We import science toys and sell them to school suppliers and toy chains, who reopen our prices every spring.
We want a solar powered toy spacecraft car, sold as a kit for children of ten and up, to show how sunlight becomes motion.

1. It runs on sunlight alone, with a supply of 2 V and 0.2 W in full sun. There are no cells to store, ship or replace.
2. In full sun on a smooth, level floor it runs straight at 0.25 m/s or more. Carpet and rough ground are not required.
3. For a low sun, the child can tilt the solar panel from level by at least 40° to face the rear and 15° to face the front. It stays where it is put.
4. A ten-year-old builds it by hand within half an hour, without tools or glue, and cannot wire it to run backward. It can be opened again with something found at home.
5. The working drive can be seen from outside, but fingers and hair stay out of it (EN 71-1).
6. Built, it fits a display space of 190 x 125 x 95 mm at every panel setting, and weighs no more than 120 g.
7. A hand leaning anywhere on the body with 60 N leaves no damage.
8. It may stand on a sunny windowsill at up to 60 °C.
9. We expect 50,000 a year. The works price, packed and with tooling spread over three years, should stay under EUR 4.50.
10. The maker is a general toy and housewares factory with its own toolroom, plastics, sheet metal, die casting, woodworking, printing and assembly. Its usual suppliers cover turned, headed and sintered parts, springs, rubber, textiles and electronics.

**Design reasoning**

**Getting 0.25 m/s out of 0.2 W**

1. *Supply and motor.* Four cells in series at about 0.5 V give the 2 V. A catalogue epoxy panel of 60 x 60 mm delivers it at 100 mA. I pair it with a 7 x 16 mm coreless motor, working at about 0.06 mN m and 8,000 rpm. That is 0.05 W at the shaft, so friction decides whether the car moves at all.

2. *Ratio.* On 28 mm wheels, 0.25 m/s is 171 rpm, so the reduction may not exceed 8,000 / 171 = 47:1. Three spur stages of 9:31 give 40.9:1, hence 196 rpm and 0.29 m/s. At 70 % efficiency the axle gets 0.06 x 40.9 x 0.7 = 1.7 mN m, against an estimated 0.7 on level ground.
   - Two stages would need about 9:58. At module 0.5 that last gear is 29 mm across, larger than the road wheel.
   - A single worm wastes more power and locks, so a child pushing the car would load its teeth.

3. *Gears in their own case.* All centres are 10 mm. The gears are acetal, and the two middle ones are the same moulding. A closed clear case, 43.5 x 25 x 14 mm, is meant to keep fingers out and the gears in view. The rear axle runs through it, which fixes the last centre distance. The case floats by 0.5 mm in height between hull floor and cover, so it follows the axle and does not brake it. The output gear reaches 8.0 mm below the axle, so the case needs a sump, and ground clearance there is only 3 mm. Smooth floors allow that.

**Running straight on a rigid hull**

4. *Three wheels.* Four wheels on a stiff hull rock on an uneven floor, and a driven one may lift. Three always stand. Both rear wheels are fixed to one axle, 52 mm apart, which keeps the car straight without a differential. The single front wheel stands 115 mm ahead.

**Aiming the panel**

5. *A tail wing on a hinge.* The panel would fit into the 79 mm wide hull, but it could not be aimed there. On a 110 x 66 mm wing, hinged 49.5 mm above the floor, it tilts 47° toward the rear and 22° toward the front, until the wing lands on the deck.

6. *Holding the angle.* Friction between two plastic parts varies with every moulding tolerance. An O-ring of 1.5 mm cord in a 1.2 mm gap is squeezed by 20 % and forgives them. Two rings hold an estimated 20 mN m. Wing and panel need 0.235 N x 10 mm x sin 47° = 1.7 mN m.

7. *Panel fixing.* Two sprung hooks let the child press the panel in without glue, and rigid stops take sideways knocks. A hook sinks as it opens, so it stands 0.9 mm above the panel's edge, and the panel keeps a little lift.

**A hull that a child closes and can lean on**

8. *Two moulded shells.* Thermoformed shells need cheaper tools, but they cannot carry posts, bearings and sockets, and the extra pieces would add to the price. Moulded clear ABS has all of these built in and lets the drive be seen, if the tints allow. It stays stiff at 60 °C, as it softens only near 90 °C, and its UV-stabilised grade suits the windowsill.

9. *Pegs, not screws.* Six 3 mm pegs with crush ribs at their feet close the hull, at an estimated 15 N each. A notch 16 mm wide and 2 mm high at the tail takes a coin to open it.

10. *Load straight to the axles.* Blades of 5 x 1.45 mm hang from the cover and ride on the axle ends, so most of the load bypasses the tray's floor while the hand stays between the wheels. With all 60 N on one blade, its saddle presses on about 2 x 2 mm of journal, or 15 MPa, and the blade above it carries 60 / (5 x 1.45) = 8 MPa. Box cheeks in the tray guide each foot against buckling.

11. *Axles.* The saddles bear about 5.2 mm from the middle of each wheel, on 2 mm journals.
    - Shared by two wheels: 30 x 5.2 / 0.785 = 200 MPa.
    - All on one rear wheel: 400 MPa, about where plain C10C starts to yield.

   The rear axle is therefore made of 23MnB4, a heading steel hardened to class 8.8, which yields at 640 MPa and leaves a margin of 640 / 400 = 1.6. Hardening adds to the price and may bend so thin an axle. The front wheel stands between two saddles that share its load, at 200 MPa, so its axle stays C10C.

    At 50,000 a year the price favours cold heading. Turning would cut 4.4 mm bar down to 2 or 3 mm for nearly its whole length.

**Wiring that goes one way**

12. The 240 mm lead ends in a keyed two-pole plug. Its socket stands upright on the gear case. Some 130 mm of lead lies free in the bay, so the cover can rest beside the tray while the child plugs in. Two clips under the deck keep the wires off the axle.

**Making**

- Tray, cover, canopy, wing, wing supports and wheels: ABS, injection moulded in two-plate moulds. Hooks and hinge pins have windows over or under them, so the wing needs no slides.
- Gear case and lid: clear ABS, moulded. One small slide forms the socket's pocket. Both are gated on top, where a stub cannot use up the float.
- Pinion, compound gears and output gear: acetal, moulded with teeth and bore in the same mould half so that they run true.
- Axles: cold headed, knurled and nickel plated; the front one of C10C wire, the rear one of 23MnB4 wire, hardened and tempered before plating.
- Bought: panel, motor, plug and socket, two 1.5 x 10 mm dowels, two O-rings.

**Assembly**

At the factory, where gears can be turned into mesh and press fits are controlled:
1. Press motor, socket and pinion into place in the open case, and solder the motor leads to the socket and the panel's lead to the panel.
2. Set the dowels, then the first and second compound gears.
3. Press the output gear on the rear axle up to its collar, pass the axle through the case and press on the lid.
4. Press the wheels on both axles up to their shoulders, and test the drive.

By the child:
1. Lower the drive and the front wheel into the tray.
2. Press the canopy on the cover.
3. Pass the panel's lead through the wing, clip the panel in, add O-rings and supports, pass the lead through the deck, and push the supports into the deck until they click.
4. Lay the lead in its clips, plug it in and press the cover on.

For service, a coin opens the hull, and the drive lifts out whole.

**Check against the brief**

1. Sunlight alone, 2 V and 0.2 W: met by the panel's rating.
2. 0.25 m/s, straight: 0.29 m/s calculated; to be tested, with the motor's start in real sun. The drive force of 1.7 / 14 = 0.12 N needs a friction coefficient of about 0.2 under the hard wheels.
3. Tilt: met, 47° and 22° against 40° and 15°. Holding: to be tested.
4. Half an hour by hand: to be tested. Keyed wiring: met. Opening with a coin: to be tested, as the pegs' grip is an estimate.
5. Drive in view: not shown, as white gears behind an orange case and a blue hull may look dark. Colour samples must settle it, or the case be left uncoloured. EN 71-1: to be tested.
6. Size: met, 172 x 110 x 82 mm at the worst tilts, against 190 x 125 x 95 mm. Mass: estimated at 90 to 100 g; to be weighed.
7. 60 N: to be tested, above all over one rear wheel, where the hardened axle has a calculated margin of 1.6 and must also run true. Near the hull's edges the car tips onto the tray, and over the gear case the deck may bend until it presses on the case: its sag, against a gap of 0.3 mm, is to be worked out, and ribs added if it is more. A hand on the wing is not covered yet: the wing's floor beyond its legs, the hinge pins and the supports must be calculated for 60 N too.
8. 60 °C: to be tested, above all the grip of the crush ribs. Standing on a sunny windowsill: not met, as there is no switch and only shade stops the car, so it can drive off and fall on someone. Before release it needs a switch worked from outside, at the price of one more bought part and an opening that must keep fingers and hair out. Its place, its wiring and that opening are still to be worked out.
9. Price: not costed; before release it needs quotes for the bought parts, and for tools spread over 150,000 cars. It is served by moulded-in bearings and pegs, one wheel used three times, one compound gear used twice, headed axles and a catalogue panel.
10. The maker's trades: met, as it moulds all eleven kinds of plastic piece itself, and its usual suppliers cover axles, dowels, O-rings and electronics.

Weak spots, of which I accept the first two:
- Clearance under the sump is 3 mm.
- The panel can lift by about half a millimetre.
- The gear mesh has a contact ratio of only about 1.37. It stays above 1 until the centres open by 0.2 mm, and bearing play opens them by up to 0.12 mm at nominal sizes. Whether the moulding tolerances of gears and case stay within the other 0.08 mm is to be checked before release; if not, the compound gears need a closer fit on their pins.

design.py (build123d, millimetres) builds the pieces and their assembly, and ends with product, the parts list, where each made piece names the folder of its shop programs. Its other words: bodies: what moves as one, the first standing still; joins: how the copies of a body hold; joints: a tree, each at 0 in the pose drawn; stops: copies that meet at the end of a range; couples: gears, screws, belts and cables; rolls: how it runs on the floor; cables: drawn only; order: each copy with the way it comes from, and how far; show: about six seconds of the product at work; along: threaded on before the wire is fixed; yearly: how many are made in a year; spec: the ratings, loads, sizes and flows of such a product; drives: what moves each axis; tolerances: datums, sizes and fits that matter, by piece. Part 1 of 2:

FILE: design.py
"""Car: a clear moulded tricycle whose tail wing carries the panel that drives it. The nose points to -X."""
import math
from functools import cache

from build123d import *


# Mouldings in general
WALL, RIB = 1.2, 1.2
DRAFT, RIB_DRAFT = 1.0, 0.6
LEAD_IN, INSIDE_R = 0.3, 0.4
PEG_D, PEG_L, GRIP_L = 3.0, 5.0, 2.8  # seats are parallel over GRIP_L and drafted toward the mouth
# Pegs and pockets grip on crush ribs, drawn as moulded: only their tips yield, and the faces between them stand clear
CRUSH, RELIEF, CRUSH_ROOT, CRUSH_ANGLE = 0.25, 0.2, 0.4, 70.0  # interference and play across the fit, depth and angle of a rib
HULL_GRIP = 2.5  # the hull's pegs are ribbed only at their feet, and hold about 15 N each, so that it opens again
DIMPLE_D, DIMPLE_DEPTH, GATE_R = 2.2, 0.4, 3.8  # gears are gated in a dimple, wheels on a pad beside the hub

# Wheels and axles
WHEEL_D, WHEEL_W, WHEEL_EDGE = 28.0, 6.0, 0.8
HUB_D, HUB_PROUD, WEB_T, GATE_PAD_W = 5.0, 0.7, 1.7, 1.6  # the hub stands proud toward its cheek
FRONT_X, REAR_X, TRACK = 22.5, 137.5, 52.0
AXLE_Z = WHEEL_D / 2
AXLE_D, BEARING_D, SHANK_D, SHANK_BEARING_D = 2.0, 2.15, 3.0, 3.1  # the journals in the tray, and the shank in the gear case
# Each hub slides along its axle, grips on a short knurl and stops at the shoulder behind it; the maker presses them on
KNURL, KNURL_L, COLLAR_D, COLLAR_L = 0.1, 2.0, 4.4, HUB_PROUD  # a knurl raises the diameter by KNURL
KNURL_PITCH = 0.5  # few sharp crests, which cut into a hub and hardly widen it
HUB_BORE, OUTPUT_BORE = AXLE_D, SHANK_D  # of the plain shaft's size, so that the crests grip by their whole height
BORE_BAND, KNURL_BAND, PINION_BAND = [0, 0.07], [-0.01, 0.03], [-0.03, 0.03]  # limits of the fits that carry the drive
SHOULDER, HUB_END = WHEEL_W / 2, WHEEL_W / 2 + HUB_PROUD  # from the middle of a wheel
AXLE_LIFT = 0.1  # more play under the cover's saddles, where two mouldings add their tolerances
FRONT_AXLE_L, REAR_AXLE_L = 13.0, 65.0
WHEELS = [(FRONT_X, 0), (REAR_X, -TRACK / 2), (REAR_X, TRACK / 2)]

# Hull waterlines: height, nose x, x of the greatest beam, half beam, fullness of the bow, tail x, half width at the tail
FLOOR_Z, SEAM_Z, SKIRT_Z = 11.0, 25.0, 27.0
KEEL_LINE = (FLOOR_Z, 8.5, 115, 38.0, 3.35, 164.5, 36.4)
SEAM_LINE = (SEAM_Z, 1.5, 115, 39.5, 3.35, 166.0, 37.8)
DOME_LINES = [
    (SKIRT_Z, 1.6, 115, 39.4, 3.35, 165.9, 37.7),
    (33.5, 5.5, 123, 37.3, 2.65, 162.5, 36.3),
    (40.0, 12.5, 132, 34.5, 2.15, 158.0, 34.0),
    (45.0, 20.0, 138, 32.0, 1.85, 154.0, 31.8),
]
TAIL_R, BILGE_R = 4.0, 0.8
LIP_H, SKIRT_T, LIP_T, SEAM_PLAY = 1.0, 1.25, 1.0, 0.1  # stepped seam
SEAM_BEVEL = 0.4  # both rims are broken, and leave a groove round the hull
COIN_W, COIN_H, COIN_DEPTH = 16.0, 2.0, 1.55  # a notch in the transom takes a coin to prise the cover off

# Deck: a crowned sheet over a spine of (x, z)
DECK_SPINE = [(-5, 35.5), (25, 41.0), (55, 42.9), (90, 43.5), (130, 43.0), (170, 42.2)]
CROWN_R, DECK_T = 157.0, 1.3
BUMPS, BUMP_X, BUMP_PITCH, BUMP_Z, BUMP_D, BUMP_H = 5, 29.0, 13.2, 33.5, 8.5, 1.0
FINS = [(104.5, 19.5, 36.0), (131.0, 28.0, 36.0)]  # x, y, length
FIN_R, FIN_SUNK = 2.9, 0.5

# Posts that close the hull, and the axle bearings
POSTS = [(x, side * y) for x, y in ((31.0, 18.0), (85.5, 30.5), (156.1, 31.4)) for side in (-1, 1)]
POST_D, TUBE_D, TIE_T = 6.5, 5.5, 1.35
POST_CORE_D = 4.2  # the posts are cored from below against sink
SLOT_L, SLOT_W = WHEEL_D + 2.4, WHEEL_W + 2.0  # wheel openings
NOSE_LAND_Z = 15.0  # the front opening runs out through the raked nose, whose wall ends there on a blunt land
# Each cheek is a box that guides the foot of a blade on all sides; the blade's saddle takes the load of the wheel
BLADE_W, BLADE_T, TONGUE_W, STIFFENER = 5.0, 1.45, 1.6, 2.0
BLADE_PLAY, BLADE_Z, SADDLE_R = 0.2, 14.6, 1.3
CHEEK_L, CHEEK_T, CHEEK_Z = 8.0, BLADE_T + 2 * (BLADE_PLAY + WALL), 18.0
CHEEK_Y = (SLOT_W + CHEEK_T) / 2
CHEEKS = [(x, side * y) for x, y in ((FRONT_X, CHEEK_Y), (REAR_X, TRACK / 2 + CHEEK_Y)) for side in (-1, 1)]
NOTCHES = [(x, y - math.copysign((CHEEK_T - WALL) / 2, y)) for x, y in CHEEKS]  # in the wall toward the wheel

# Canopy: spheroids, and spindles for the side pods (x, y, z of the middle, half length, radius, pitch, heading), on a rim
BLISTER = (62.0, 0, 30.4, 49.5, 20.0, 2.4, 0)
NOSE_POD = (31.0, 0, 41.7, 18.3, 6.0, 11.0, 0)
SIDE_PODS = [(45.3, 15.6, 42.8, 10.2, 2.9, -18.0, 90), (58.3, 16.6, 43.2, 10.7, 2.9, -18.0, 90)]
RIM_OVALS = [(61.5, 0, 40.0, 16.6), (31.5, 0, 19.0, 6.9), (45.3, 15.3, 3.5, 9.4), (58.3, 16.8, 3.5, 9.4)]  # x, y, half sizes
RIM_T, RECESS_DEPTH, RECESS_GAP, CANOPY_T = 1.0, 0.35, 1.0, 1.2
CANOPY_PEGS = [(32.5, 45.0), (87.0, 46.0)]  # x, height of the tip
CANOPY_TUBE_D = 5.0

# Wing, in its own frame about the hinge
HINGE_X, HINGE_Z, TILT = 138.5, 49.5, (-22, 47)  # the travel ends where the wing lands on the deck
SPAN, CHORD, WING_R, WING_RIM_H, WING_RIM_T = 110.0, 66.0, 5.0, 3.0, 1.5
WING_UNDER, WING_T = 8.0, 1.4
PANEL, BACKING_T, RESIN_T, PANEL_PLAY = 60.0, 1.6, 1.4, 0.2
PANEL_UNDER = WING_UNDER + 2.0
CELLS, CELL_L, CELL_PITCH, RIBBON_W = 4, 52.0, 13.2, 1.4
# A hook sinks by 0.45 to 0.75 as it opens, so it stands HOOK_LIFT above the panel's edge and closes over the slope of the resin
CLIP_W, CLIP_T, HOOK_W, HOOK, HOOK_H, HOOK_LIFT = 7.5, 1.4, 3.0, 0.55, 1.4, 0.9
HOOK_Z = PANEL_UNDER + BACKING_T + HOOK_LIFT
SLIT_W, SLIT_L, LEAF_L = 1.8, 11.0, 5.5  # slits free each tongue, and a slot parts it into two leaves that share the strain
NOTCH_W, NOTCH_L = 15.0, 3.5  # the rim is scalloped on both sides of each clip
STOP_L, STOP_Z = 8.0, PANEL_UNDER + BACKING_T
END_STOP_L, END_STOP_T, END_STOP_PITCH = 3.0, 1.8, 44.0  # rigid stops inside the rim take knocks fore and aft
BEARERS, BEARER_PITCH, BEARER_L = 4, 12.5, 57.0  # ribs that carry the panel

# Panel lead, 240 long
LEAD_D, LEAD_GRIP, PAD_PITCH = 0.9, 1.6, 4.0  # a notch in the wing and two clips under the deck pinch the pair of wires
LEAD_HOLE = (8.0, 6.5)  # passes the plug
LEAD_WAY, LEAD_WAY_DEPTH = (14.0, 8.0), 0.4  # a trough in the wing, from the hole to the panel's pads
LEAD_CLIPS, LEAD_CLIP_Z, LEAD_CLIP_L = [(149.0, 0.0), (110.0, -9.0)], 37.0, 4.0
LOOP_X, LOOP_Z = 60.0, 22.0  # 130 of lead lie in the empty bay, so that the cover rests beside the tray while the plug goes in

# Wing hinge
SUPPORT_Y, SUPPORT_T, SUPPORT_W, SUPPORT_HEAD_R = 16.5, 3.0, 10.4, 4.5
HINGE_D, HINGE_PLAY, LEG_T, LEG_W, LEG_END_R = 3.2, 0.2, 2.2, 13.0, 4.0
LEG_Y = SUPPORT_Y - (SUPPORT_T + LEG_T) / 2 - HINGE_PLAY
# An O-ring is stretched over each pin and squeezed 20 % in the support's cup; the two hold about 20 mN m against 1.7 of the wing's weight
RING_D, CORD_D, CUP_D, JOURNAL_L, GLAND_W = 3.0, 1.5, 5.6, 1.2, 2.0
CUP_MOUTH_Y, CUP_DEPTH = SUPPORT_Y - SUPPORT_T / 2, JOURNAL_L + GLAND_W
PIN_L = HINGE_PLAY + CUP_DEPTH + WALL - LEAD_IN
PAD_Z, TANG_W, TANG_L, SLEEVE_T = 42.8, 7.5, 9.0, 1.5  # the supports plug into sleeves under the deck
PRONG_ROOT, PRONG_TIP, BARB, BARB_L, BARB_PLAY = 1.8, 1.5, 0.55, 2.2, 0.1  # the tang is forked, and latches under its sleeve

# Gear train, three stages of 9:31 = 40.9:1, in the case's frame: origin on the rear axle, z toward the motor
# The contact ratio is 1.37, and stays over 1 until the centres open by 0.2; the bearings' play opens them by 0.12 at most.
MODULE, PRESSURE_ANGLE, SHIFT, BACKLASH = 0.5, 20.0, 0.45, 0.08
PINION_TEETH, WHEEL_TEETH = 9, 31
PINION_ADDENDUM, WHEEL_ADDENDUM, DEDENDUM = 0.92, 1.03, 1.25  # in modules
STAGE, CENTRES = WHEEL_TEETH / PINION_TEETH, MODULE * (PINION_TEETH + WHEEL_TEETH) / 2
FACE, PINION_L, STAGE_STEP, END_FLOAT, TOOTH_LEAD = 1.6, 2.9, 2.5, 0.15, 0.4
GEAR_PIN_D, GEAR_PIN_L, GEAR_PIN_FLOAT, GEAR_BORE = 1.5, 10.0, 0.25, 1.6
OUTPUT_HUB_D, OUTPUT_HUB_L, PINION_BORE = 6.0, 1.3, 0.95
MESH_ANGLES = (160.0, 180.0, 145.0)  # from each shaft to the next faster one
SHAFTS = [(0.0, 0.0)]
for angle in MESH_ANGLES:
    SHAFTS.append((SHAFTS[-1][0] + CENTRES * math.cos(math.radians(angle)), SHAFTS[-1][1] + CENTRES * math.sin(math.radians(angle))))
OUTPUT_AT, SECOND_AT, FIRST_AT, MOTOR_AT = SHAFTS
OUTPUT_LEVEL = -3.1
SECOND_LEVEL, FIRST_LEVEL = OUTPUT_LEVEL + STAGE_STEP, OUTPUT_LEVEL + 2 * STAGE_STEP
IDLERS = [(FIRST_AT, FIRST_LEVEL, 0.5), (SECOND_AT, SECOND_LEVEL, -0.5)]  # shaft, level of the gear, middle of its pin

# Gear case, motor and connector
CASE_Y, CASE_L, CASE_H, CASE_HALF, CASE_R, CASE_T = 11.0, 43.5, 25.0, 7.0, 6.0, 1.2
CASE_MIDDLE = (-12.1, 2.9)
CASE_PEGS, CASE_POST_D, CASE_PEG_D, CASE_PEG_L = [(4.2, 10.0), (-28.2, -4.0)], 4.2, 2.2, 3.5
PIN_BOSS_D, SLIM_BOSS_D, AXLE_BOSS_D, AXLE_BOSS_H = 3.5, 3.1, 5.6, 0.55  # the slim boss passes the first idler's teeth
MOTOR_D, MOTOR_L, MOTOR_SHAFT_D, MOTOR_SHAFT_L, MOTOR_NOSE_D = 7.0, 16.0, 1.0, 5.5, 2.4
POCKET_L, PILOT_PLAY, MOTOR_PINION_L, MOTOR_LEAD_PITCH = 8.0, 0.04, 3.2, 3.0  # the motor's nose centres it in the case's wall
SOCKET, SOCKET_ROOM, POLE_PITCH = (5.9, 4.5, 6.0), (4.8, 3.4, 4.8), 2.0  # PH connector, two poles
POLE, TAIL_L, PLUG_HEAD, PLUG_GRIP, KEY_W = 0.5, 3.4, 2.0, 0.03, 1.0
# The socket stands upright in a holder at the case's side, so that the plug goes in from above and its head stands clear
SOCKET_AT, SOCKET_LEVEL = (-12.0, CASE_MIDDLE[1] + CASE_H / 2 - SOCKET[2]), CASE_HALF + 0.7 + SOCKET[1] / 2
TAIL_HOLE = (3.8, 2.2)

# Seat in the tray, in which the gear case floats so that it follows the axle
SEAT_PLAY, SEAT_Z, SEAT_NOTCH, TROUGH = 0.2, 17.0, 4.2, 0.25  # the axle's shank runs in a notch, and over a trough in the floor
SEAT_AT = (REAR_X + CASE_MIDDLE[0], CASE_Y)
SEAT = (CASE_L + 2 * SEAT_PLAY, 2 * (CASE_HALF + SEAT_PLAY))
SUMP_Z = AXLE_Z + CASE_MIDDLE[1] - CASE_H / 2 - SEAT_PLAY
KEEPER_AT, KEEPER_Z = (SEAT_AT[0] - 10.0, CASE_Y), SUMP_Z + CASE_H + 2 * SEAT_PLAY + AXLE_LIFT

ABOVE_ALL = 52.0  # clear of deck and canopy
UPRIGHT = (Align.CENTER, Align.CENTER, Align.MIN)


def lean(height, angle=DRAFT):
    """How far a drafted face moves over that height."""
    return height * math.tan(math.radians(angle))


def turned(*profile):
    """A solid of revolution about Z through (radius, z) points; both ends close on the axis."""
    with BuildPart() as solid:
        with BuildSketch(Plane.XZ):
            Polygon((0, profile[0][1]), *profile, (0, profile[-1][1]), align=None)
        revolve(axis=Axis.Z)
    return solid.part


def cone(d, z0, z1, angle=DRAFT):
    """A round boss or core, d across at z0, that narrows toward z1."""
    return turned((d / 2, z0), (d / 2 - lean(abs(z1 - z0), angle), z1))


def peg(d, z0, z1, lead=LEAD_IN):
    """A parallel peg with a chamfered tip at z1."""
    return turned((d / 2, z0), (d / 2, z1 - math.copysign(lead, z1 - z0)), (d / 2 - lead, z1))


def bore(d, z0, z1, lead=LEAD_IN):
    """A parallel bore with a chamfered mouth at z0."""
    return turned((d / 2 + lead, z0), (d / 2, z0 + math.copysign(lead, z1 - z0)), (d / 2, z1))


def seat(d, z0, z1):
    """A bore that grips a peg: a chamfered mouth at z0, draft, and a parallel length that ends at z1."""
    way = math.copysign(1, z1 - z0)
    mouth = d / 2 + lean(abs(z1 - z0) - GRIP_L, 0.8)
    return turned((mouth + LEAD_IN, z0), (mouth, z0 + way * LEAD_IN), (d / 2, z1 - way * GRIP_L), (d / 2, z1))


def block(length, width, z0, z1, angle=DRAFT, radius=0.0):
    """A block of that size at z0 that narrows toward z1; a negative angle widens it."""
    with BuildPart() as solid:
        for z, less in ((z0, 0), (z1, lean(abs(z1 - z0), angle))):
            with BuildSketch(Plane.XY.offset(z)):
                if radius:
                    RectangleRounded(length - 2 * less, width - 2 * less, radius - less)
                else:
                    Rectangle(length - 2 * less, width - 2 * less)
        loft(ruled=True)
    return solid.part


def crush_rib():
    """The section of a crush rib: its tip points along X, and stands past the mating face at x = 0."""
    half = (CRUSH / 2 + CRUSH_ROOT) * math.tan(math.radians(CRUSH_ANGLE / 2))
    with BuildSketch() as rib:
        Polygon((CRUSH / 2, 0), (-CRUSH_ROOT, half), (-CRUSH_ROOT, -half), align=None)
    return rib.sketch


def ribbed_peg(d, z0, z1, grip=None):
    """A peg for a bore of that size, with three crush ribs from its foot over grip, or all the way; its tip is at z1."""
    with BuildPart() as solid:
        with BuildSketch(Plane.XY.offset(z0)), PolarLocations(d / 2, 3, start_angle=30):
            add(crush_rib())
        extrude(amount=grip or z1 - z0)
        if grip:
            add(peg(d + 2 * CRUSH, z0, z0 + grip, 2 * LEAD_IN), mode=Mode.INTERSECT)
        add(cone(d - RELIEF, z0, z1, RIB_DRAFT))
        add(peg(d + 2 * CRUSH, z0, z1, 2 * LEAD_IN), mode=Mode.INTERSECT)
    return solid.part


def ribbed_bore(d, z0, z1):
    """A drafted bore with three parallel crush ribs for a shaft of that size; its mouth is at z0."""
    with BuildPart() as solid:
        add(cone(d + RELIEF, z1, z0, -RIB_DRAFT))
        with BuildSketch(Plane.XY.offset(z0)), PolarLocations(d / 2, 3, start_angle=30):
            add(crush_rib(), rotation=180)
        extrude(amount=z1 - z0, mode=Mode.SUBTRACT)
        add(turned((d / 2 + RELIEF / 2 + LEAD_IN, z0), (d / 2 - CRUSH, z0 + math.copysign(CRUSH + 2 * LEAD_IN, z1 - z0))))
    return solid.part


def ribbed_pocket(length, width, z0, z1, pitch, end_ribs=True):
    """A pocket for a block of that size, with two crush ribs on each flank and one at each end; its mouth is at z0."""
    flanks = [Pos(x, side * width / 2) * Rot(0, 0, -side * 90) for x in (-pitch / 2, pitch / 2) for side in (-1, 1)]
    ends = [Pos(side * length / 2, 0) * Rot(0, 0, 90 + side * 90) for side in (-1, 1) if end_ribs]
    with BuildPart() as mouth:
        with Locations((0, 0, z0)):
            Box(length + RELIEF + 2 * LEAD_IN, width + RELIEF + 2 * LEAD_IN, 5 * LEAD_IN)
        chamfer(mouth.edges().filter_by(Axis.Z, reverse=True), 2 * LEAD_IN)
    with BuildPart() as solid:
        with BuildSketch(Plane.XY.offset(z0)):
            Rectangle(length + RELIEF, width + RELIEF)
            with Locations(*flanks, *ends):
                add(crush_rib(), mode=Mode.SUBTRACT)
        extrude(amount=z1 - z0)
        add(mouth.part)
    return solid.part


def gate_dimple():
    """A dish in a gear's face that sinks the gate's stub below it."""
    return Pos(GATE_R, 0) * cone(DIMPLE_D, FACE, FACE - DIMPLE_DEPTH, 30)


def spheroid(x, y, z, half, radius, pitch, heading, less=0.0):
    """A blister along X, pitched and then turned about Z."""
    with BuildPart() as solid:
        with BuildSketch(Plane.XZ):
            Ellipse(half - less, radius - less)
            split(bisect_by=Plane.XZ, keep=Keep.TOP)
        revolve(axis=Axis.X)
    return Pos(x, y, z) * Rot(0, 0, heading) * Rot(0, -pitch, 0) * Rot(180, 0, 0) * solid.part


def spindle(x, y, z, half, radius, pitch, heading):
    """The same with pointed ends."""
    with BuildPart() as solid:
        with BuildSketch(Plane.XZ):
            with BuildLine():
                ThreePointArc((-half, 0), (0, radius), (half, 0))
                Line((half, 0), (-half, 0))
            make_face()
        revolve(axis=Axis.X)
    return Pos(x, y, z) * Rot(0, 0, heading) * Rot(0, -pitch, 0) * Rot(180, 0, 0) * solid.part


def spindle_room(x, y, z, half, radius, pitch, heading, less):
    """The hollow under a spindle whose wall is less thick, open straight down."""
    sweep_r = (half**2 + radius**2) / (2 * radius) - less
    radius -= less
    half = math.sqrt(radius * (2 * sweep_r - radius))
    place = Pos(x, y, z) * Rot(0, 0, heading) * Rot(0, -pitch, 0)
    with BuildSketch() as lens:
        with BuildLine():
            for side in (-1, 1):
                ThreePointArc((-half, 0), (0, side * radius), (half, 0))
        make_face()
    with BuildPart() as room:
        revolve(place * lens.sketch.split(Plane.XZ, Keep.BOTTOM), Axis(place.position, place.x_axis.direction), 180)
        extrude(place * lens.sketch, 6, dir=(0, 0, -1))
    return room.part


def half_breadth(line, x):
    """The hull's half width at x: a superelliptic bow, then a slight taper to the tail."""
    _, nose, widest, half, fullness, tail, tail_half = line
    if x < widest:
        return half * math.sqrt(max(1 - ((widest - x) / (widest - nose)) ** fullness, 0))
    return half - (half - tail_half) * ((x - widest) / (tail - widest)) ** 2


def waterline(line, inset=0.0, drop=0.0):
    """The hull's plan at one height, moved in by inset and down by drop."""
    z, nose, tail, steps = line[0] - drop, line[1], line[5], 12
    side = []
    for k in range(1, steps + 1):
        x = nose + (tail - TAIL_R - nose) * (k / steps) ** 2
        way = Vector(0.02, half_breadth(line, x + 0.01) - half_breadth(line, x - 0.01)).normalized()
        side.append((x + inset * way.Y, half_breadth(line, x) - inset * way.X))
    points = [*((x, -y) for x, y in reversed(side)), (nose + inset, 0), *side]
    run = [math.copysign(abs(k) + k * k / 6, k) for k in range(-steps, steps + 1)]
    radius, (end_x, end_y) = TAIL_R - inset, side[-1]
    transom = (end_x + radius * (1 + way.Y), end_y - radius * way.X)
    flank = Edge.make_spline([Vector(*p, z) for p in points], parameters=run)
    corners = [Edge.make_tangent_arc((end_x, s * end_y, z), (way.X, s * way.Y, 0), (transom[0], s * transom[1], z)) for s in (1, -1)]
    return Face(Wire([flank, corners[0], Edge.make_line((*transom, z), (transom[0], -transom[1], z)), corners[1]]))


def lofted(*sections, ruled=True):
    with BuildPart() as solid:
        loft(sections, ruled=ruled)
    return solid.part


@cache
def under_deck(lift=0.0):
    """All that lies under the deck's crowned surface, raised by lift."""
    reach = 45.0
    fall = CROWN_R - math.sqrt(CROWN_R**2 - reach**2)
    with BuildPart() as solid:
        for x, z in DECK_SPINE:
            with BuildSketch(Plane.YZ.offset(x)):
                with BuildLine():
                    ThreePointArc((-reach, z + lift - fall), (0, z + lift), (reach, z + lift - fall))
                    Polyline((reach, z + lift - fall), (reach, lift), (-reach, lift), (-reach, z + lift - fall))
                make_face()
        loft()
    return solid.part


def deck_height(x, y):
    return max(point.Z for point, _ in under_deck().find_intersection_points(Axis((x, y, 0), (0, 0, 1))))


@cache
def dome(depth=0.0):
    """The cover's body from its rim up, at that fraction of the wall below the outer skin."""
    inset, drop = depth * WALL * 0.9, depth * WALL * 0.5
    rim = depth * SKIRT_T
    lines = [waterline(DOME_LINES[0], rim, drop), *(waterline(line, inset, drop) for line in DOME_LINES[1:])]
    skirt = [waterline(SEAM_LINE, rim)] if depth else [waterline(SEAM_LINE, SEAM_BEVEL), waterline(SEAM_LINE, 0, -SEAM_BEVEL)]
    with BuildPart() as solid:
        loft(lines)
        add(under_deck(-depth * DECK_T), mode=Mode.INTERSECT)
        loft([*skirt, lines[0]], ruled=True)
    return solid.part


def canopy_plan(grow=0.0):
    """The outline of the canopy's rim."""
    with BuildSketch() as plan:
        for x, y, along, across in RIM_OVALS:
            with Locations(*{(x, y), (x, -y)}):
                Ellipse(along + grow, across + grow)
    return plan.sketch


def canopy_recess(grow, depth):
    """All that lies over the canopy's plan, down to that depth under the deck's surface."""
    with BuildPart() as recess:
        extrude(canopy_plan(grow), ABOVE_ALL)
        add(under_deck(-depth), mode=Mode.SUBTRACT)
    return recess.part


def both_sides(pods):
    return [(x, side * y, *rest, side * heading) for x, y, *rest, heading in pods for side in (-1, 1)]


def bump():
    """A shallow round lens along Z whose rim lies inside the wall."""
    radius = (BUMP_D**2 / 4 + BUMP_H**2) / (2 * BUMP_H)
    with BuildPart() as lens:
        with Locations((0, 0, BUMP_H - radius)):
            Sphere(radius, rotation=(0, 90, 0))
        Cylinder(BUMP_D * 0.7, 4.6 * BUMP_H, mode=Mode.INTERSECT)
    return lens.part


def bump_places():
    for side in (-1, 1):
        for k in range(BUMPS):
            ray = Axis((BUMP_X + k * BUMP_PITCH, 0, BUMP_Z), (0, side, 0))
            point, normal = max(dome().find_intersection_points(ray), key=lambda hit: side * hit[0].Y)
            yield Plane(point, z_dir=normal).location


def fin_places():
    for x, y, length in FINS:
        front, back = (deck_height(x + end * length / 2, y) for end in (-1, 1))
        for side in (-1, 1):
            yield x, side * y, (front + back) / 2 - FIN_SUNK, length / 2, FIN_R, math.degrees(math.atan2(back - front, length)), 0


def axle_notch(width):
    """A round-bottomed slot across Y for an axle, open upward, with a lead-in."""
    top, half = CHEEK_Z - AXLE_Z, width / 2
    with BuildPart() as slot:
        with BuildSketch(Plane.XZ):
            with BuildLine():
                ThreePointArc((-half, 0), (0, -BEARING_D / 2), (half, 0))
                flare = [(half, 0), (half + lean(top), top - 0.6), (half + 0.6, top), (half + 0.7, top + 1)]
                Polyline(*flare, *((-x, z) for x, z in reversed(flare)))
            make_face()
        extrude(amount=WALL, both=True)
    return slot.part


def coin_notch():
    """It reaches in under the cover's skirt, as far as the tray's lip."""
    return Pos(SEAM_LINE[5], 0) * block(2 * COIN_DEPTH, COIN_W, SEAM_Z - COIN_H, SEAM_Z, -DRAFT)


def make_tray():
    """The lower shell: it carries both axles and the gear case."""
    lip_inset, guide = SKIRT_T + SEAM_PLAY, (BLADE_W + 2 * BLADE_PLAY, BLADE_T + 2 * BLADE_PLAY)
    with BuildPart() as room:
        add(lofted(waterline(KEEL_LINE, WALL - 0.1, -WALL), waterline(SEAM_LINE, lip_inset + LIP_T), waterline(SEAM_LINE, lip_inset + LIP_T - 0.05, -3)))
        fillet(room.edges().group_by(Axis.Z)[0], INSIDE_R)
        # Posts, each tied to the side by a rib
        with Locations(POSTS):
            add(cone(POST_D + 2 * lean(SEAM_Z - FLOOR_Z), FLOOR_Z, SEAM_Z), mode=Mode.SUBTRACT)
        with Locations([(x, y + math.copysign(8, y)) for x, y in POSTS]):
            add(block(RIB, 16, FLOOR_Z, SEAM_Z - 1, RIB_DRAFT), mode=Mode.SUBTRACT)
    with BuildPart() as tray:
        loft([waterline(KEEL_LINE), waterline(SEAM_LINE, 0, SEAM_BEVEL), waterline(SEAM_LINE, SEAM_BEVEL)], ruled=True)
        fillet(tray.edges().group_by(Axis.Z)[0], BILGE_R)
        loft([waterline(SEAM_LINE, lip_inset), waterline(SEAM_LINE, lip_inset + 0.05, -LIP_H)], ruled=True)
        add(room.part, mode=Mode.SUBTRACT)
        add(coin_notch(), mode=Mode.SUBTRACT)
        with Locations(POSTS):
            add(ribbed_peg(PEG_D, SEAM_Z, SEAM_Z + PEG_L - 0.3, HULL_GRIP))
            add(cone(POST_CORE_D, FLOOR_Z, SEAM_Z - WALL), mode=Mode.SUBTRACT)
        # Axle cheeks and wheel openings
        with Locations(CHEEKS):
            add(block(CHEEK_L, CHEEK_T + 0.2, FLOOR_Z + WALL / 2, CHEEK_Z))
            add(block(*guide, FLOOR_Z + WALL, CHEEK_Z, -RIB_DRAFT), mode=Mode.SUBTRACT)
            add(block(*guide, CHEEK_Z - 0.6, CHEEK_Z, -30), mode=Mode.SUBTRACT)
        with Locations([(x, y, AXLE_Z) for x, y in NOTCHES]):
            add(axle_notch(BEARING_D), mode=Mode.SUBTRACT)
        with Locations(WHEELS):
            add(block(SLOT_L, SLOT_W, FLOOR_Z, SEAM_Z - 5, -RIB_DRAFT, 1.0), mode=Mode.SUBTRACT)
        with Locations((FRONT_X - SLOT_L / 2, 0)):
            add(block(2 * WALL, SLOT_W, FLOOR_Z, NOSE_LAND_Z, RIB_DRAFT), mode=Mode.SUBTRACT)
        # Box seat of the gear case, with a sump under the floor
        outside = [size + 2 * (WALL + lean(FLOOR_Z - SUMP_Z)) for size in SEAT]
        with Locations(SEAT_AT):
            add(block(*outside, FLOOR_Z, SUMP_Z - WALL, radius=WALL + 0.5))
            fillet(tray.edges().group_by(Axis.Z)[0], BILGE_R)
            add(block(*outside, FLOOR_Z + WALL, SEAT_Z, radius=WALL + 0.5))
            add(block(*SEAT, SUMP_Z, SEAT_Z, -DRAFT), mode=Mode.SUBTRACT)
            add(block(*(size + 2 * lean(SEAT_Z - SUMP_Z) - 0.4 for size in SEAT), SEAT_Z - 0.7, SEAT_Z, -35), mode=Mode.SUBTRACT)
        with Locations((REAR_X, 0)):
            add(block(SEAT_NOTCH, TRACK, FLOOR_Z + WALL - TROUGH, SEAT_Z + 1, -5), mode=Mode.SUBTRACT)
    return tray.part


def make_cover():
    """The upper shell: pressed on the tray, it shuts in the axles and the gear case, and carries canopy and wing."""
    saddle_z = AXLE_Z + BEARING_D / 2 + AXLE_LIFT - SADDLE_R
    sockets = [(HINGE_X, -SUPPORT_Y), (HINGE_X, SUPPORT_Y)]
    with BuildPart() as fittings:
        # Tubes for the tray's pegs, each tied to the side by a rib
        with Locations([(x, y + math.copysign(8, y)) for x, y in POSTS]):
            add(block(TIE_T, 16, SKIRT_Z, ABOVE_ALL, -RIB_DRAFT))
        with Locations(POSTS):
            add(cone(TUBE_D, SEAM_Z, ABOVE_ALL, -RIB_DRAFT))
            add(seat(PEG_D, SEAM_Z, SEAM_Z + PEG_L), mode=Mode.SUBTRACT)
            add(cone(PEG_D - 0.2, SEAM_Z + PEG_L, ABOVE_ALL), mode=Mode.SUBTRACT)
        # Ribbed blades that ride on the axles, and the keeper over the gear case
        with Locations(CHEEKS):
            add(block(BLADE_W, BLADE_T, BLADE_Z, ABOVE_ALL, -RIB_DRAFT))
        with Locations([(x, y + math.copysign(2 * BLADE_PLAY, y)) for x, y in NOTCHES]):
            add(block(TONGUE_W, WALL + 2 * BLADE_PLAY, BLADE_Z, ABOVE_ALL, -RIB_DRAFT))
        with Locations([(x, y, saddle_z) for x, y in CHEEKS]):
            Cylinder(SADDLE_R, 2 * CHEEK_T, rotation=(90, 0, 0), mode=Mode.SUBTRACT)
        with Locations([(x, y + math.copysign(STIFFENER / 2, y)) for x, y in CHEEKS if x == FRONT_X]):
            add(block(RIB, STIFFENER, CHEEK_Z + 0.4, ABOVE_ALL, -RIB_DRAFT))
        with Locations([(x, y + math.copysign(5, y)) for x, y in CHEEKS if x == REAR_X]):
            add(block(RIB, 10, SKIRT_Z, ABOVE_ALL, -RIB_DRAFT))
        with Locations(KEEPER_AT):
            add(block(RIB, 2 * CASE_HALF - 4, KEEPER_Z, ABOVE_ALL, -RIB_DRAFT))
        # Clips that hold the lead clear of wheels and axle
        with Locations(LEAD_CLIPS), GridLocations(0, LEAD_GRIP + RIB, 1, 2):
            add(block(LEAD_CLIP_L, RIB, LEAD_CLIP_Z, ABOVE_ALL, -RIB_DRAFT))
    with BuildPart() as room:
        add(dome(1.0))
        for fin in fin_places():
            add(spindle_room(*fin, WALL))
        add(canopy_recess(RECESS_GAP + WALL, RECESS_DEPTH + DECK_T), mode=Mode.SUBTRACT)
        add(fittings.part, mode=Mode.SUBTRACT)
    with BuildPart() as cover:
        add(dome())
        with Locations(*bump_places()):
            add(bump())
        for fin in fin_places():
            add(spindle(*fin))
        add(canopy_recess(RECESS_GAP, RECESS_DEPTH), mode=Mode.SUBTRACT)
        add(room.part, mode=Mode.SUBTRACT)
        with BuildPart():
            add(fittings.part)
            split(bisect_by=Plane.XY.offset(SEAM_Z), keep=Keep.BOTTOM)
        # Pegs for the canopy
        for x, tip in CANOPY_PEGS:
            with Locations((x, 0)):
                add(ribbed_peg(PEG_D, deck_height(x, 0) - DECK_T, tip))
        # Sockets for the wing supports, and the way for the lead
        with Locations(sockets):
            add(block(TANG_W + 2 * SLEEVE_T, SUPPORT_T + 2 * SLEEVE_T, PAD_Z - TANG_L, PAD_Z - 1.2, -RIB_DRAFT, 1.0))
            add(block(TANG_W + 2 * SLEEVE_T + 0.6, SUPPORT_T + 2 * SLEEVE_T + 0.6, PAD_Z - 1.5, PAD_Z, 5, 1.2))
            add(ribbed_pocket(TANG_W, SUPPORT_T, PAD_Z, PAD_Z - GRIP_L, TANG_W - PRONG_ROOT, end_ribs=False), mode=Mode.SUBTRACT)
            add(block(TANG_W + RELIEF, SUPPORT_T + RELIEF, PAD_Z - GRIP_L, PAD_Z - TANG_L, -RIB_DRAFT), mode=Mode.SUBTRACT)
        with Locations((HINGE_X, 0)):
            add(block(*LEAD_HOLE, PAD_Z - 4, PAD_Z + 2, 0, 1.5), mode=Mode.SUBTRACT)
    return cover.part


def make_canopy():
    """A hollow blister with a nose pod and four side pods, on a rim that lies in the deck's recess."""
    with BuildPart() as room:
        add(spheroid(*BLISTER, less=CANOPY_T))
        add(spheroid(*NOSE_POD, less=CANOPY_T))
        for pod in both_sides(SIDE_PODS):
            add(spindle_room(*pod, CANOPY_T))
        # Tubes for the cover's pegs
        with Locations([(x, 0) for x, _ in CANOPY_PEGS]):
            add(cone(CANOPY_TUBE_D, SKIRT_Z, ABOVE_ALL, -RIB_DRAFT), mode=Mode.SUBTRACT)
    with BuildPart() as canopy:
        add(under_deck(RIM_T - RECESS_DEPTH))
        add(spheroid(*BLISTER))
        add(spheroid(*NOSE_POD))
        for pod in both_sides(SIDE_PODS):
            add(spindle(*pod))
        extrude(canopy_plan(), ABOVE_ALL, mode=Mode.INTERSECT)
        add(room.part, mode=Mode.SUBTRACT)
        add(under_deck(-RECESS_DEPTH), mode=Mode.SUBTRACT)
        for x, tip in CANOPY_PEGS:
            with Locations((x, 0)):
                add(bore(PEG_D, deck_height(x, 0) - RECESS_DEPTH - 0.2, tip + 0.3, 0.5), mode=Mode.SUBTRACT)
    return canopy.part


def hook_window():
    """The opening under a clip's hook, which lets it be moulded without a slide."""
    return Pos(PANEL / 2 - HOOK, 0) * block(2 * (HOOK + PANEL_PLAY + 0.1), HOOK_W + 0.2, WING_UNDER, HOOK_Z)


def pin_window():
    # The opening over a hinge pin does the same for the pin; the panel covers it
    return Pos(0, LEG_Y + (LEG_T + PIN_L + LEAD_IN) / 2) * block(CUP_D, PIN_L + LEAD_IN, 0, PANEL_UNDER, -RIB_DRAFT)


def panel_stop(length, width):
    with BuildPart() as stop:
        add(block(length, width, WING_UNDER + WING_T, STOP_Z))
        chamfer(stop.edges().group_by(Axis.Z)[-1], LEAD_IN)
    return stop.part


def make_wing():
    """A rimmed tray for the panel on two legs, each with a journal and a pin for the O-ring; origin on the hinge."""
    floor, nest = WING_UNDER + WING_T, PANEL / 2 + PANEL_PLAY
    trough = floor - LEAD_WAY_DEPTH
    with BuildPart() as leg:
        with BuildSketch(Plane.XZ):
            with BuildLine():
                Polyline((-LEG_END_R, 0), (-LEG_W / 2, WING_UNDER), (LEG_W / 2, WING_UNDER), (LEG_END_R, 0))
                ThreePointArc((LEG_END_R, 0), (0, -LEG_END_R), (-LEG_END_R, 0))
            make_face()
        extrude(amount=LEG_T, both=True)
        add(block(2 * LEG_W, LEG_T + 2 * lean(WING_UNDER, RIB_DRAFT), WING_UNDER, -WING_UNDER, RIB_DRAFT), mode=Mode.INTERSECT)
    with BuildPart() as pin, Locations(Rot(-90, 0, 0)):
        add(peg(CUP_D - HINGE_PLAY, LEG_Y, CUP_MOUTH_Y + JOURNAL_L, 0.15))
        add(peg(HINGE_D, LEG_Y, LEG_Y + LEG_T / 2 + PIN_L))
    with BuildPart() as clip:
        with Locations((nest + CLIP_T / 2, 0)):
            add(block(CLIP_T, CLIP_W, WING_UNDER, HOOK_Z + HOOK_H))
        with BuildSketch(Plane.XZ):
            nose, back = PANEL / 2 - HOOK, nest + CLIP_T / 2
            Polygon((back, HOOK_Z), (nose, HOOK_Z), (nose, HOOK_Z + 0.25), (nest + 0.15, HOOK_Z + HOOK_H), (back, HOOK_Z + HOOK_H), align=None)
        extrude(amount=HOOK_W / 2, both=True)
        fillet(clip.faces().sort_by(Axis.Z)[-1].edges().filter_by(Axis.X).group_by(lambda e: abs(e.center().Y))[-1], 1.0)
    with BuildSketch(Plane.XY.offset(WING_UNDER)) as slits:
        edge, inner, outer = CHORD / 2, CLIP_W / 2, CLIP_W / 2 + SLIT_W
        Polygon((edge + 1, inner), (edge + 1, NOTCH_W / 2), (edge - NOTCH_L / 2, NOTCH_W / 2), (edge - NOTCH_L, outer), (edge - SLIT_L, outer), (edge - SLIT_L, inner), align=None)
        fillet(slits.vertices().filter_by(lambda v: edge - SLIT_L + 1 < v.X < edge), 2.0)
        fillet(slits.vertices().group_by(Axis.X)[0], 0.8)
        mirror(about=Plane.XZ)
    with BuildPart() as wing:
        add(block(CHORD, SPAN, WING_UNDER, WING_UNDER + WING_RIM_H, 3, WING_R))
        add(block(CHORD - 2 * WING_RIM_T, SPAN - 2 * WING_RIM_T, floor, WING_UNDER + WING_RIM_H, -3, WING_R - WING_RIM_T), mode=Mode.SUBTRACT)
        fillet(wing.edges().group_by(Axis.Z)[-1], 0.5)
        fillet(wing.edges().filter_by_position(Axis.Z, floor - 0.01, floor + 0.01), INSIDE_R)
        # Spring clips fore and aft, with a window under each hook
        with PolarLocations(CHORD / 2, 2):
            add(block(2 * (WING_RIM_T + 1), CLIP_W + SLIT_W, floor, HOOK_Z, 0), mode=Mode.SUBTRACT)
        with PolarLocations(0, 2):
            add(clip.part)
            add(extrude(slits.sketch, HOOK_Z - WING_UNDER, mode=Mode.PRIVATE), mode=Mode.SUBTRACT)
            add(hook_window(), mode=Mode.SUBTRACT)
        with PolarLocations(nest - LEAF_L / 2, 2):
            add(block(LEAF_L, HOOK_W + 0.4, WING_UNDER, floor, 0, 1.0), mode=Mode.SUBTRACT)
        # Bearers of the panel, and the lead's trough and notch
        with Locations((LEAD_WAY[0] / 2 + 2, 0)):
            add(block(*LEAD_WAY, trough, floor, -30, 1.5), mode=Mode.SUBTRACT)
        with GridLocations(BEARER_PITCH, 0, BEARERS, 1):
            add(block(RIB, BEARER_L, trough, PANEL_UNDER))
        with Locations((BEARER_PITCH / 2, 0)):
            add(block(2 * RIB, LEAD_GRIP, trough, HOOK_Z, -DRAFT), mode=Mode.SUBTRACT)
        # Stops round the panel, each with a lead-in
        with GridLocations(0, 2 * nest + WALL, 1, 2):
            add(panel_stop(STOP_L, WALL))
        with GridLocations(2 * nest + END_STOP_T, END_STOP_PITCH, 2, 2):
            add(panel_stop(END_STOP_T, END_STOP_L))
        add(block(*LEAD_HOLE, WING_UNDER, floor, -DRAFT, 1.5), mode=Mode.SUBTRACT)
        with GridLocations(0, 2 * LEG_Y, 1, 2):
            add(leg.part)
        with PolarLocations(0, 2):
            add(pin_window(), mode=Mode.SUBTRACT)
            add(pin.part)
    return wing.part


def make_wing_support():
    """Origin on the hinge, in the middle of the plate; the cup opens along Z, and its floor keeps the O-ring on the pin."""
    foot, floor = PAD_Z - HINGE_Z, SUPPORT_T / 2 - CUP_DEPTH
    catch, flank = foot - TANG_L - BARB_PLAY, TANG_W / 2
    crotch = flank - PRONG_ROOT
    with BuildPart() as support:
        with BuildSketch(Plane.XY.offset(SUPPORT_T / 2)):
            with BuildLine():
                side = [
                    (SUPPORT_HEAD_R, 0), (SUPPORT_W / 2, foot), (flank, foot), (flank, catch),
                    (flank + BARB, catch), (flank + BARB, catch - 0.5), (flank - 0.4, catch - BARB_L),
                    (flank - PRONG_TIP, catch - BARB_L), (flank - PRONG_TIP, catch), (crotch, foot - 1),
                ]
                for way in (-1, 1):
                    Polyline([(way * x, y) for x, y in side])
                ThreePointArc((-crotch, foot - 1), (0, foot + 0.6), side[-1])
                ThreePointArc((-SUPPORT_HEAD_R, 0), (0, SUPPORT_HEAD_R), side[0])
            make_face()
        extrude(amount=-SUPPORT_T)
        draft(support.faces().filter_by(Axis.Z, reverse=True), Plane.XY.offset(SUPPORT_T / 2).reverse(), RIB_DRAFT)
        add(cone(2 * SUPPORT_HEAD_R - 0.6, -SUPPORT_T / 2, floor - WALL))
        add(seat(CUP_D, SUPPORT_T / 2, floor), mode=Mode.SUBTRACT)
        add(cone(HINGE_D + 2 * HINGE_PLAY, floor, floor - WALL), mode=Mode.SUBTRACT)
    return support.part


def make_o_ring():
    with BuildPart() as ring:
        Torus((RING_D + CORD_D) / 2, CORD_D / 2)
    return ring.part


def make_wheel():
    """Hub, web and rim. The hub's end at +Z is the thrust face; the other meets the axle's shoulder, and has the gate's pad beside it."""
    half, rim = WHEEL_W / 2, WHEEL_D / 2 - WALL
    with BuildPart() as wheel:
        with BuildSketch(Plane.XZ) as section:
            outer, inner = ([
                (HUB_BORE / 2, end - LEAD_IN), (HUB_BORE / 2 + LEAD_IN / 2, end),
                (HUB_D / 2 - lean(half), end), (HUB_D / 2, WEB_T / 2),
                (rim - lean(half, 3), WEB_T / 2), (rim, half), (WHEEL_D / 2 - lean(half), half),
            ] for end in (HUB_END, SHOULDER))
            Polygon(*outer, (WHEEL_D / 2, 0), *((r, -z) for r, z in reversed(inner)), align=None)
            fillet(section.vertices().group_by(Axis.X)[-2], WHEEL_EDGE)
            fillet([v for v in section.vertices() if math.isclose(abs(v.Y), WEB_T / 2)], 0.5)
        revolve(axis=Axis.Z)
        with Locations((GATE_R - GATE_PAD_W / 2, 0)):
            add(block(2 * GATE_PAD_W, GATE_PAD_W, 0, -SHOULDER, radius=0.6))
    return wheel.part


def wheel_seat(middle, end, backing):
    """(radius, z) from an axle's shoulder to its end: the knurl, then the plain pilot and journal."""
    shoulder, plain, raised = middle - SHOULDER, AXLE_D / 2, (AXLE_D + KNURL) / 2
    return [
        (backing / 2, shoulder), (raised, shoulder), (raised, shoulder + KNURL_L),
        (plain, shoulder + KNURL_L + LEAD_IN), (plain, end - LEAD_IN), (plain - LEAD_IN, end),
    ]


def rear_axle_profile():
    """The output gear passes the thin end and the plain shank freely, and meets no knurl but its own, against the collar."""
    outer = wheel_seat(TRACK / 2, REAR_AXLE_L / 2, SHANK_D)
    collar, face = OUTPUT_LEVEL - OUTPUT_HUB_L - CASE_Y, OUTPUT_LEVEL + FACE - CASE_Y
    plain, raised = SHANK_D / 2, (SHANK_D + KNURL) / 2
    gear_seat = [
        (plain, collar - COLLAR_L), (COLLAR_D / 2, collar - COLLAR_L), (COLLAR_D / 2, collar),
        (raised, collar), (raised, face), (plain, face + LEAD_IN),
    ]
    return [*((r, -z) for r, z in reversed(outer)), *gear_seat, *outer]


def front_axle_profile():
    """Its collar stops the wheel midway between the journals, and is the thrust face on that side."""
    end, back, plain = FRONT_AXLE_L / 2, -SHOULDER - COLLAR_L, AXLE_D / 2
    return [(plain - LEAD_IN, -end), (plain, LEAD_IN - end), (plain, back), (COLLAR_D / 2, back), *wheel_seat(0, end, COLLAR_D)]


def make_rear_axle():
    with BuildPart() as axle:
        add(turned(*rear_axle_profile()))  # the straight knurls are drawn as plain bands over their crests
    return axle.part


def make_front_axle():
    with BuildPart() as axle:
        add(turned(*front_axle_profile()))  # its knurl is drawn likewise
    return axle.part


def gear_outline(teeth):
    """Involute teeth, one of them on +X. Pinions are shifted out against undercut, wheels in by as much."""
    shift, addendum = (SHIFT, PINION_ADDENDUM) if teeth == PINION_TEETH else (-SHIFT, WHEEL_ADDENDUM)
    alpha, pitch = math.radians(PRESSURE_ANGLE), MODULE * teeth / 2
    base, root, tip = pitch * math.cos(alpha), pitch + MODULE * (shift - DEDENDUM), pitch + MODULE * (shift + addendum)
    thickness = MODULE * (math.pi / 2 + 2 * shift * math.tan(alpha)) - BACKLASH / 2

    def flank(radius, side):
        roll = math.acos(min(base / radius, 1))
        angle = thickness / (2 * pitch) + math.tan(alpha) - alpha - math.tan(roll) + roll
        return radius * math.cos(angle), side * radius * math.sin(angle)

    with BuildSketch() as tooth:
        with BuildLine():
            for side in (-1, 1):
                Line(flank(root - 0.2, side), flank(base, side))
                Spline([flank(base + (tip - base) * (k / 4) ** 1.5, side) for k in range(5)])
            ThreePointArc(flank(tip, -1), (tip, 0), flank(tip, 1))
            Line(flank(root - 0.2, 1), flank(root - 0.2, -1))
        make_face()
    with BuildSketch() as outline:
        Circle(root)
        with PolarLocations(0, teeth):
            add(tooth.sketch)
        fillet([v for v in outline.vertices() if math.isclose(math.hypot(v.X, v.Y), root, abs_tol=1e-4) and not (abs(v.Y) < 1e-4 < v.X)], 0.3 * MODULE)
    return outline.sketch


def pinion_teeth(z0, z1):
    """The teeth are chamfered at z1, where their wheel slides into mesh."""
    tips = MODULE * (PINION_TEETH + 2 * (SHIFT + PINION_ADDENDUM))
    with BuildPart() as teeth:
        with BuildSketch(Plane.XY.offset(z0)):
            add(gear_outline(PINION_TEETH))
        extrude(amount=z1 - z0)
        add(peg(tips + 2 * TOOTH_LEAD, z0, z1, 2 * TOOTH_LEAD), mode=Mode.INTERSECT)
    return teeth.part


def make_pinion():
    """Pressed on until it is flush with the end of the motor's shaft."""
    with BuildPart() as pinion:
        add(pinion_teeth(MOTOR_PINION_L, 0))
        add(bore(PINION_BORE, MOTOR_PINION_L, 0), mode=Mode.SUBTRACT)
    return pinion.part


def make_compound_gear():
    with BuildPart() as gear:
        extrude(gear_outline(WHEEL_TEETH), FACE)
        add(pinion_teeth(0, -PINION_L))
        add(bore(GEAR_BORE, FACE, -PINION_L, 0.2), mode=Mode.SUBTRACT)
        add(gate_dimple(), mode=Mode.SUBTRACT)
    return gear.part


def make_output_gear():
    with BuildPart() as gear:
        extrude(gear_outline(WHEEL_TEETH), FACE)
        add(cone(OUTPUT_HUB_D, 0, -OUTPUT_HUB_L))
        add(bore(OUTPUT_BORE, -OUTPUT_HUB_L, FACE), mode=Mode.SUBTRACT)
        add(gate_dimple(), mode=Mode.SUBTRACT)
    return gear.part


def case_half(side, boss_ends):
    """One half of the gear case, on that side of z = 0, with the seats of the gear pins and the axle's bearing."""
    outside, inside = side * CASE_HALF, side * (CASE_HALF - CASE_T)
    with BuildPart() as half:
        with Locations(CASE_MIDDLE):
            add(block(CASE_L, CASE_H, 0, outside, radius=CASE_R))
            fillet(half.faces().sort_by(Axis.Z)[-1 if side > 0 else 0].edges(), 1.0)
            add(block(CASE_L - 2 * CASE_T, CASE_H - 2 * CASE_T, 0, inside, radius=CASE_R - CASE_T), mode=Mode.SUBTRACT)
        fillet(half.edges().filter_by_position(Axis.Z, inside - 0.01, inside + 0.01), INSIDE_R)
        for (at, _, middle), end in zip(IDLERS, boss_ends):
            with Locations(at):
                add(cone(SLIM_BOSS_D if side > 0 and at == SECOND_AT else PIN_BOSS_D, end, inside, -RIB_DRAFT))
                add(bore(GEAR_PIN_D + 0.02, end, middle + side * (GEAR_PIN_L / 2 + GEAR_PIN_FLOAT), 0.15), mode=Mode.SUBTRACT)
        add(cone(AXLE_BOSS_D, inside, inside - side * AXLE_BOSS_H))
        add(bore(SHANK_BEARING_D, inside - side * AXLE_BOSS_H, outside), mode=Mode.SUBTRACT)
        with Locations(CASE_PEGS):
            add(cone(CASE_POST_D, 0, inside, -RIB_DRAFT))
    return half.part


def socket_pocket():
    """Open to the top of the case, with a hole for the socket's tails in its floor."""
    with BuildPart() as pocket:
        add(ribbed_pocket(*SOCKET[:2], GRIP_L, 0, SOCKET[0] / 2))
        add(block(*TAIL_HOLE, 0, -2 * CASE_T))
    return Pos(*SOCKET_AT, SOCKET_LEVEL) * Rot(-90, 0, 0) * pocket.part


def make_gear_case():
    """The half that carries the motor and the socket."""
    length, width = (size + RELIEF + 2 * CASE_T for size in SOCKET[:2])
    with BuildPart() as case:
        add(case_half(1, [level + FACE + END_FLOAT for _, level, _ in IDLERS]))
        with Locations(CASE_PEGS):
            add(bore(CASE_PEG_D, 0, CASE_PEG_L), mode=Mode.SUBTRACT)
            add(cone(CASE_PEG_D - 0.2, CASE_PEG_L, CASE_HALF - CASE_T), mode=Mode.SUBTRACT)
        with Locations(MOTOR_AT):
            add(cone(MOTOR_D + RELIEF + 2 * CASE_T + 0.2, CASE_HALF - CASE_T / 2, CASE_HALF + POCKET_L, RIB_DRAFT))
            add(ribbed_bore(MOTOR_D, CASE_HALF + POCKET_L, CASE_HALF), mode=Mode.SUBTRACT)
            add(bore(MOTOR_NOSE_D + PILOT_PLAY, CASE_HALF, CASE_HALF - CASE_T, 0.1), mode=Mode.SUBTRACT)
        with Locations((SOCKET_AT[0], SOCKET_AT[1] + (GRIP_L - CASE_T) / 2)):
            add(block(length + 0.2, GRIP_L + CASE_T, CASE_HALF, SOCKET_LEVEL + width / 2, RIB_DRAFT, 0.6))
        add(socket_pocket(), mode=Mode.SUBTRACT)
    return case.part


def make_gear_case_lid():
    """The plain half, with the two pegs that close the case."""
    with BuildPart() as lid:
        add(case_half(-1, [level - PINION_L - END_FLOAT for _, level, _ in IDLERS]))
        with Locations(CASE_PEGS):
            add(ribbed_peg(CASE_PEG_D, 0, CASE_PEG_L - 0.3))
            add(cone(CASE_PEG_D, -CASE_HALF, -CASE_T, RIB_DRAFT), mode=Mode.SUBTRACT)
    return lid.part


def make_gear_pin():
    with BuildPart() as pin:
        Cylinder(GEAR_PIN_D / 2, GEAR_PIN_L, align=UPRIGHT)
        chamfer(pin.edges().filter_by(GeomType.CIRCLE), 0.15)
    return pin.part


def make_motor():
    """Can and end cap; the front face is at z = 0 and the shaft points to -Z."""
    with BuildPart() as can:
        add(peg(MOTOR_D, MOTOR_L - 1.2, 0))
        add(peg(MOTOR_D - 0.4, MOTOR_L - 1.2, MOTOR_L))
        add(peg(MOTOR_NOSE_D, 0, -0.8, 0.1))
        add(cone(MOTOR_SHAFT_D + 0.04, -0.8, MOTOR_L - 2, 0), mode=Mode.SUBTRACT)
    return can.part

def make_motor_shaft():
    with BuildPart() as shaft:
        add(peg(MOTOR_SHAFT_D, MOTOR_L - 2.05, -MOTOR_SHAFT_L, 0.15))
    return shaft.part


def make_socket():
    floor = SOCKET[2] - SOCKET_ROOM[2]
    with BuildPart() as socket:
        Box(*SOCKET, align=UPRIGHT)
        with Locations((0, 0, floor)):
            Box(*SOCKET_ROOM, align=UPRIGHT, mode=Mode.SUBTRACT)
        with Locations((0, SOCKET[1] / 2, floor + 1.5)):
            Box(KEY_W + 0.1, 2, SOCKET[2], align=UPRIGHT, mode=Mode.SUBTRACT)
        with Locations((0, 0, -TAIL_L)), GridLocations(POLE_PITCH, 0, 2, 1):
            Box(POLE, POLE, TAIL_L + SOCKET[2] - 1, align=UPRIGHT)
    return socket.part


def make_plug():
    """Keyed, so that the car can't be wired to run backward; it shares the socket's origin."""
    floor = SOCKET[2] - SOCKET_ROOM[2]
    with BuildPart() as plug:
        with Locations((0, 0, floor)):
            Box(SOCKET_ROOM[0] + PLUG_GRIP, SOCKET_ROOM[1] + PLUG_GRIP, SOCKET_ROOM[2], align=UPRIGHT)
        with Locations((0, 0, SOCKET[2])):
            Box(SOCKET[0] - 0.1, SOCKET[1], PLUG_HEAD, align=UPRIGHT)
        with Locations((0, SOCKET[1] / 2 - 0.6, floor + 1.7)):
            Box(KEY_W, 1.0, SOCKET_ROOM[2] - 1.7, align=UPRIGHT)
        with GridLocations(POLE_PITCH, 0, 2, 1):
            Box(POLE, POLE, SOCKET[2] - 0.5, align=UPRIGHT, mode=Mode.SUBTRACT)
    return plug.part


def make_solar_panel():
    """Four cell strips on a laminate, under a pillow of resin that runs out to its edge."""
    top = BACKING_T + RESIN_T
    with BuildPart() as panel:
        for z, less, radius in ((BACKING_T, 0.1, 1.0), (top - 0.5, 2.6, 2.0), (top, 6.6, 2.0)):
            with BuildSketch(Plane.XY.offset(z)):
                RectangleRounded(PANEL - less, PANEL - less, radius)
        loft()
        Box(PANEL, PANEL, BACKING_T, align=UPRIGHT)
        # The joints between the cells lie under clear resin, and are drawn as dips in it
        with BuildSketch(Plane.YZ), Locations((0, top)), GridLocations(CELL_PITCH, 0, CELLS - 1, 1):
            Polygon((-0.5, 0), (0, -0.08), (0.5, 0), (0, 0.1), align=None)
        extrude(amount=CELL_L / 2, both=True, mode=Mode.SUBTRACT)
        with Locations((BEARER_PITCH, 0)), GridLocations(0, PAD_PITCH, 1, 2):
            Cylinder(1.2, 0.6)  # solder pads
    return panel.part


def make_panel_ribbon():
    # The panel's own tinned ribbon lies under the clear resin, and is drawn on top of it
    with BuildPart() as ribbon:
        with Locations((0, 0, BACKING_T + RESIN_T)):
            Box(RIBBON_W, CELLS * CELL_PITCH, 0.1, align=UPRIGHT)
    return ribbon.part


def meshed(pinion_turn, mesh_angle):
    """The turn of a wheel that puts a gap in front of its pinion's tooth."""
    return mesh_angle + 180 / WHEEL_TEETH - (pinion_turn - mesh_angle - 180) / STAGE


FIRST_TURN = meshed(0, MESH_ANGLES[2])
SECOND_TURN = meshed(FIRST_TURN, MESH_ANGLES[1])
OUTPUT_TURN = meshed(SECOND_TURN, MESH_ANGLES[0])

ACROSS = Rot(90, 0, 0)
IN_CASE = Pos(REAR_X, CASE_Y, AXLE_Z) * ACROSS
ON_HINGE = Pos(HINGE_X, 0, HINGE_Z)


def in_case(at, level=0.0):
    """A point of the gear case in the car's frame."""
    return [REAR_X + at[0], CASE_Y - level, AXLE_Z + at[1]]


if __name__ == "__main__":
    wheel, support, o_ring, compound, gear_pin = make_wheel(), make_wing_support(), make_o_ring(), make_compound_gear(), make_gear_pin()
    assembly = Compound(children=[
        Location() * make_tray(),  # Tray-1
        Location() * make_cover(),  # Cover-1
        Location() * make_canopy(),  # Canopy-1
        ON_HINGE * make_wing(),  # Wing-1
        *[ON_HINGE * Rot(0, 0, turn) * Pos(0, SUPPORT_Y, 0) * ACROSS * support for turn in (0, 180)],  # Wing support
        *[ON_HINGE * Pos(0, side * (CUP_MOUTH_Y + JOURNAL_L + GLAND_W / 2), 0) * ACROSS * o_ring for side in (1, -1)],  # O-ring
        ON_HINGE * Pos(0, 0, PANEL_UNDER) * make_solar_panel(),  # Solar panel-1
        ON_HINGE * Pos(0, 0, PANEL_UNDER) * make_panel_ribbon(),  # Panel ribbon-1
        *[Pos(x, y, AXLE_Z) * Rot(-90 if y > 0 else 90, 0, 0) * wheel for x, y in WHEELS],  # Wheel
        Pos(FRONT_X, 0, AXLE_Z) * ACROSS * make_front_axle(),  # Front axle-1
        Pos(REAR_X, 0, AXLE_Z) * ACROSS * make_rear_axle(),  # Rear axle-1
        IN_CASE * make_gear_case(),  # Gear case-1
        IN_CASE * make_gear_case_lid(),  # Gear case lid-1
        *[IN_CASE * Pos(*at, middle - GEAR_PIN_L / 2) * gear_pin for at, _, middle in IDLERS],  # Gear pin
        IN_CASE * Pos(*FIRST_AT, FIRST_LEVEL) * Rot(0, 0, FIRST_TURN) * compound,  # Compound gear-1
        IN_CASE * Pos(*SECOND_AT, SECOND_LEVEL) * Rot(0, 0, SECOND_TURN) * compound,  # Compound gear-2
        IN_CASE * Pos(*OUTPUT_AT, OUTPUT_LEVEL) * Rot(0, 0, OUTPUT_TURN) * make_output_gear(),  # Output gear-1
        IN_CASE * Pos(*MOTOR_AT, CASE_HALF - MOTOR_SHAFT_L) * make_pinion(),  # Pinion-1
        IN_CASE * Pos(*MOTOR_AT, CASE_HALF) * make_motor(),  # Motor-1
        IN_CASE * Pos(*MOTOR_AT, CASE_HALF) * make_motor_shaft(),  # Motor shaft-1
        Pos(*in_case(SOCKET_AT, SOCKET_LEVEL)) * make_socket(),  # Socket-1
        Pos(*in_case(SOCKET_AT, SOCKET_LEVEL)) * make_plug(),  # Plug-1
    ])

BLUE, ORANGE, CLEAR_ORANGE = "#0d6ca3 translucent plastic", "#e8742a translucent plastic", "#f06a10 clear plastic"
MOTOR = "coreless DC motor 716, 7 x 16 mm, 2 V 0.2 W, with leads"
SOLAR = "epoxy solar panel 60 x 60 mm, 2 V 100 mA"
X, Y, Z, NEG_X, NEG_Y = [1, 0, 0], [0, 1, 0], [0, 0, 1], [-1, 0, 0], [0, -1, 0]


def moulded(folder, finish, material="ABS"):  # the clear pieces are of its transparent, UV-stabilised grade (MABS)
    return {"folder": folder, "material": material, "finish": finish}


def hinge(name, at, **more):
    return {"name": name, "type": "hinge", "on": "hull", "moves": name, "at": at, "axis": Y, **more}


def fitted(band, *points):
    """The limits of a piece's round fits, each given by a point on its skin."""
    return {"features": [{"at": list(at), "size": band} for at in points]}
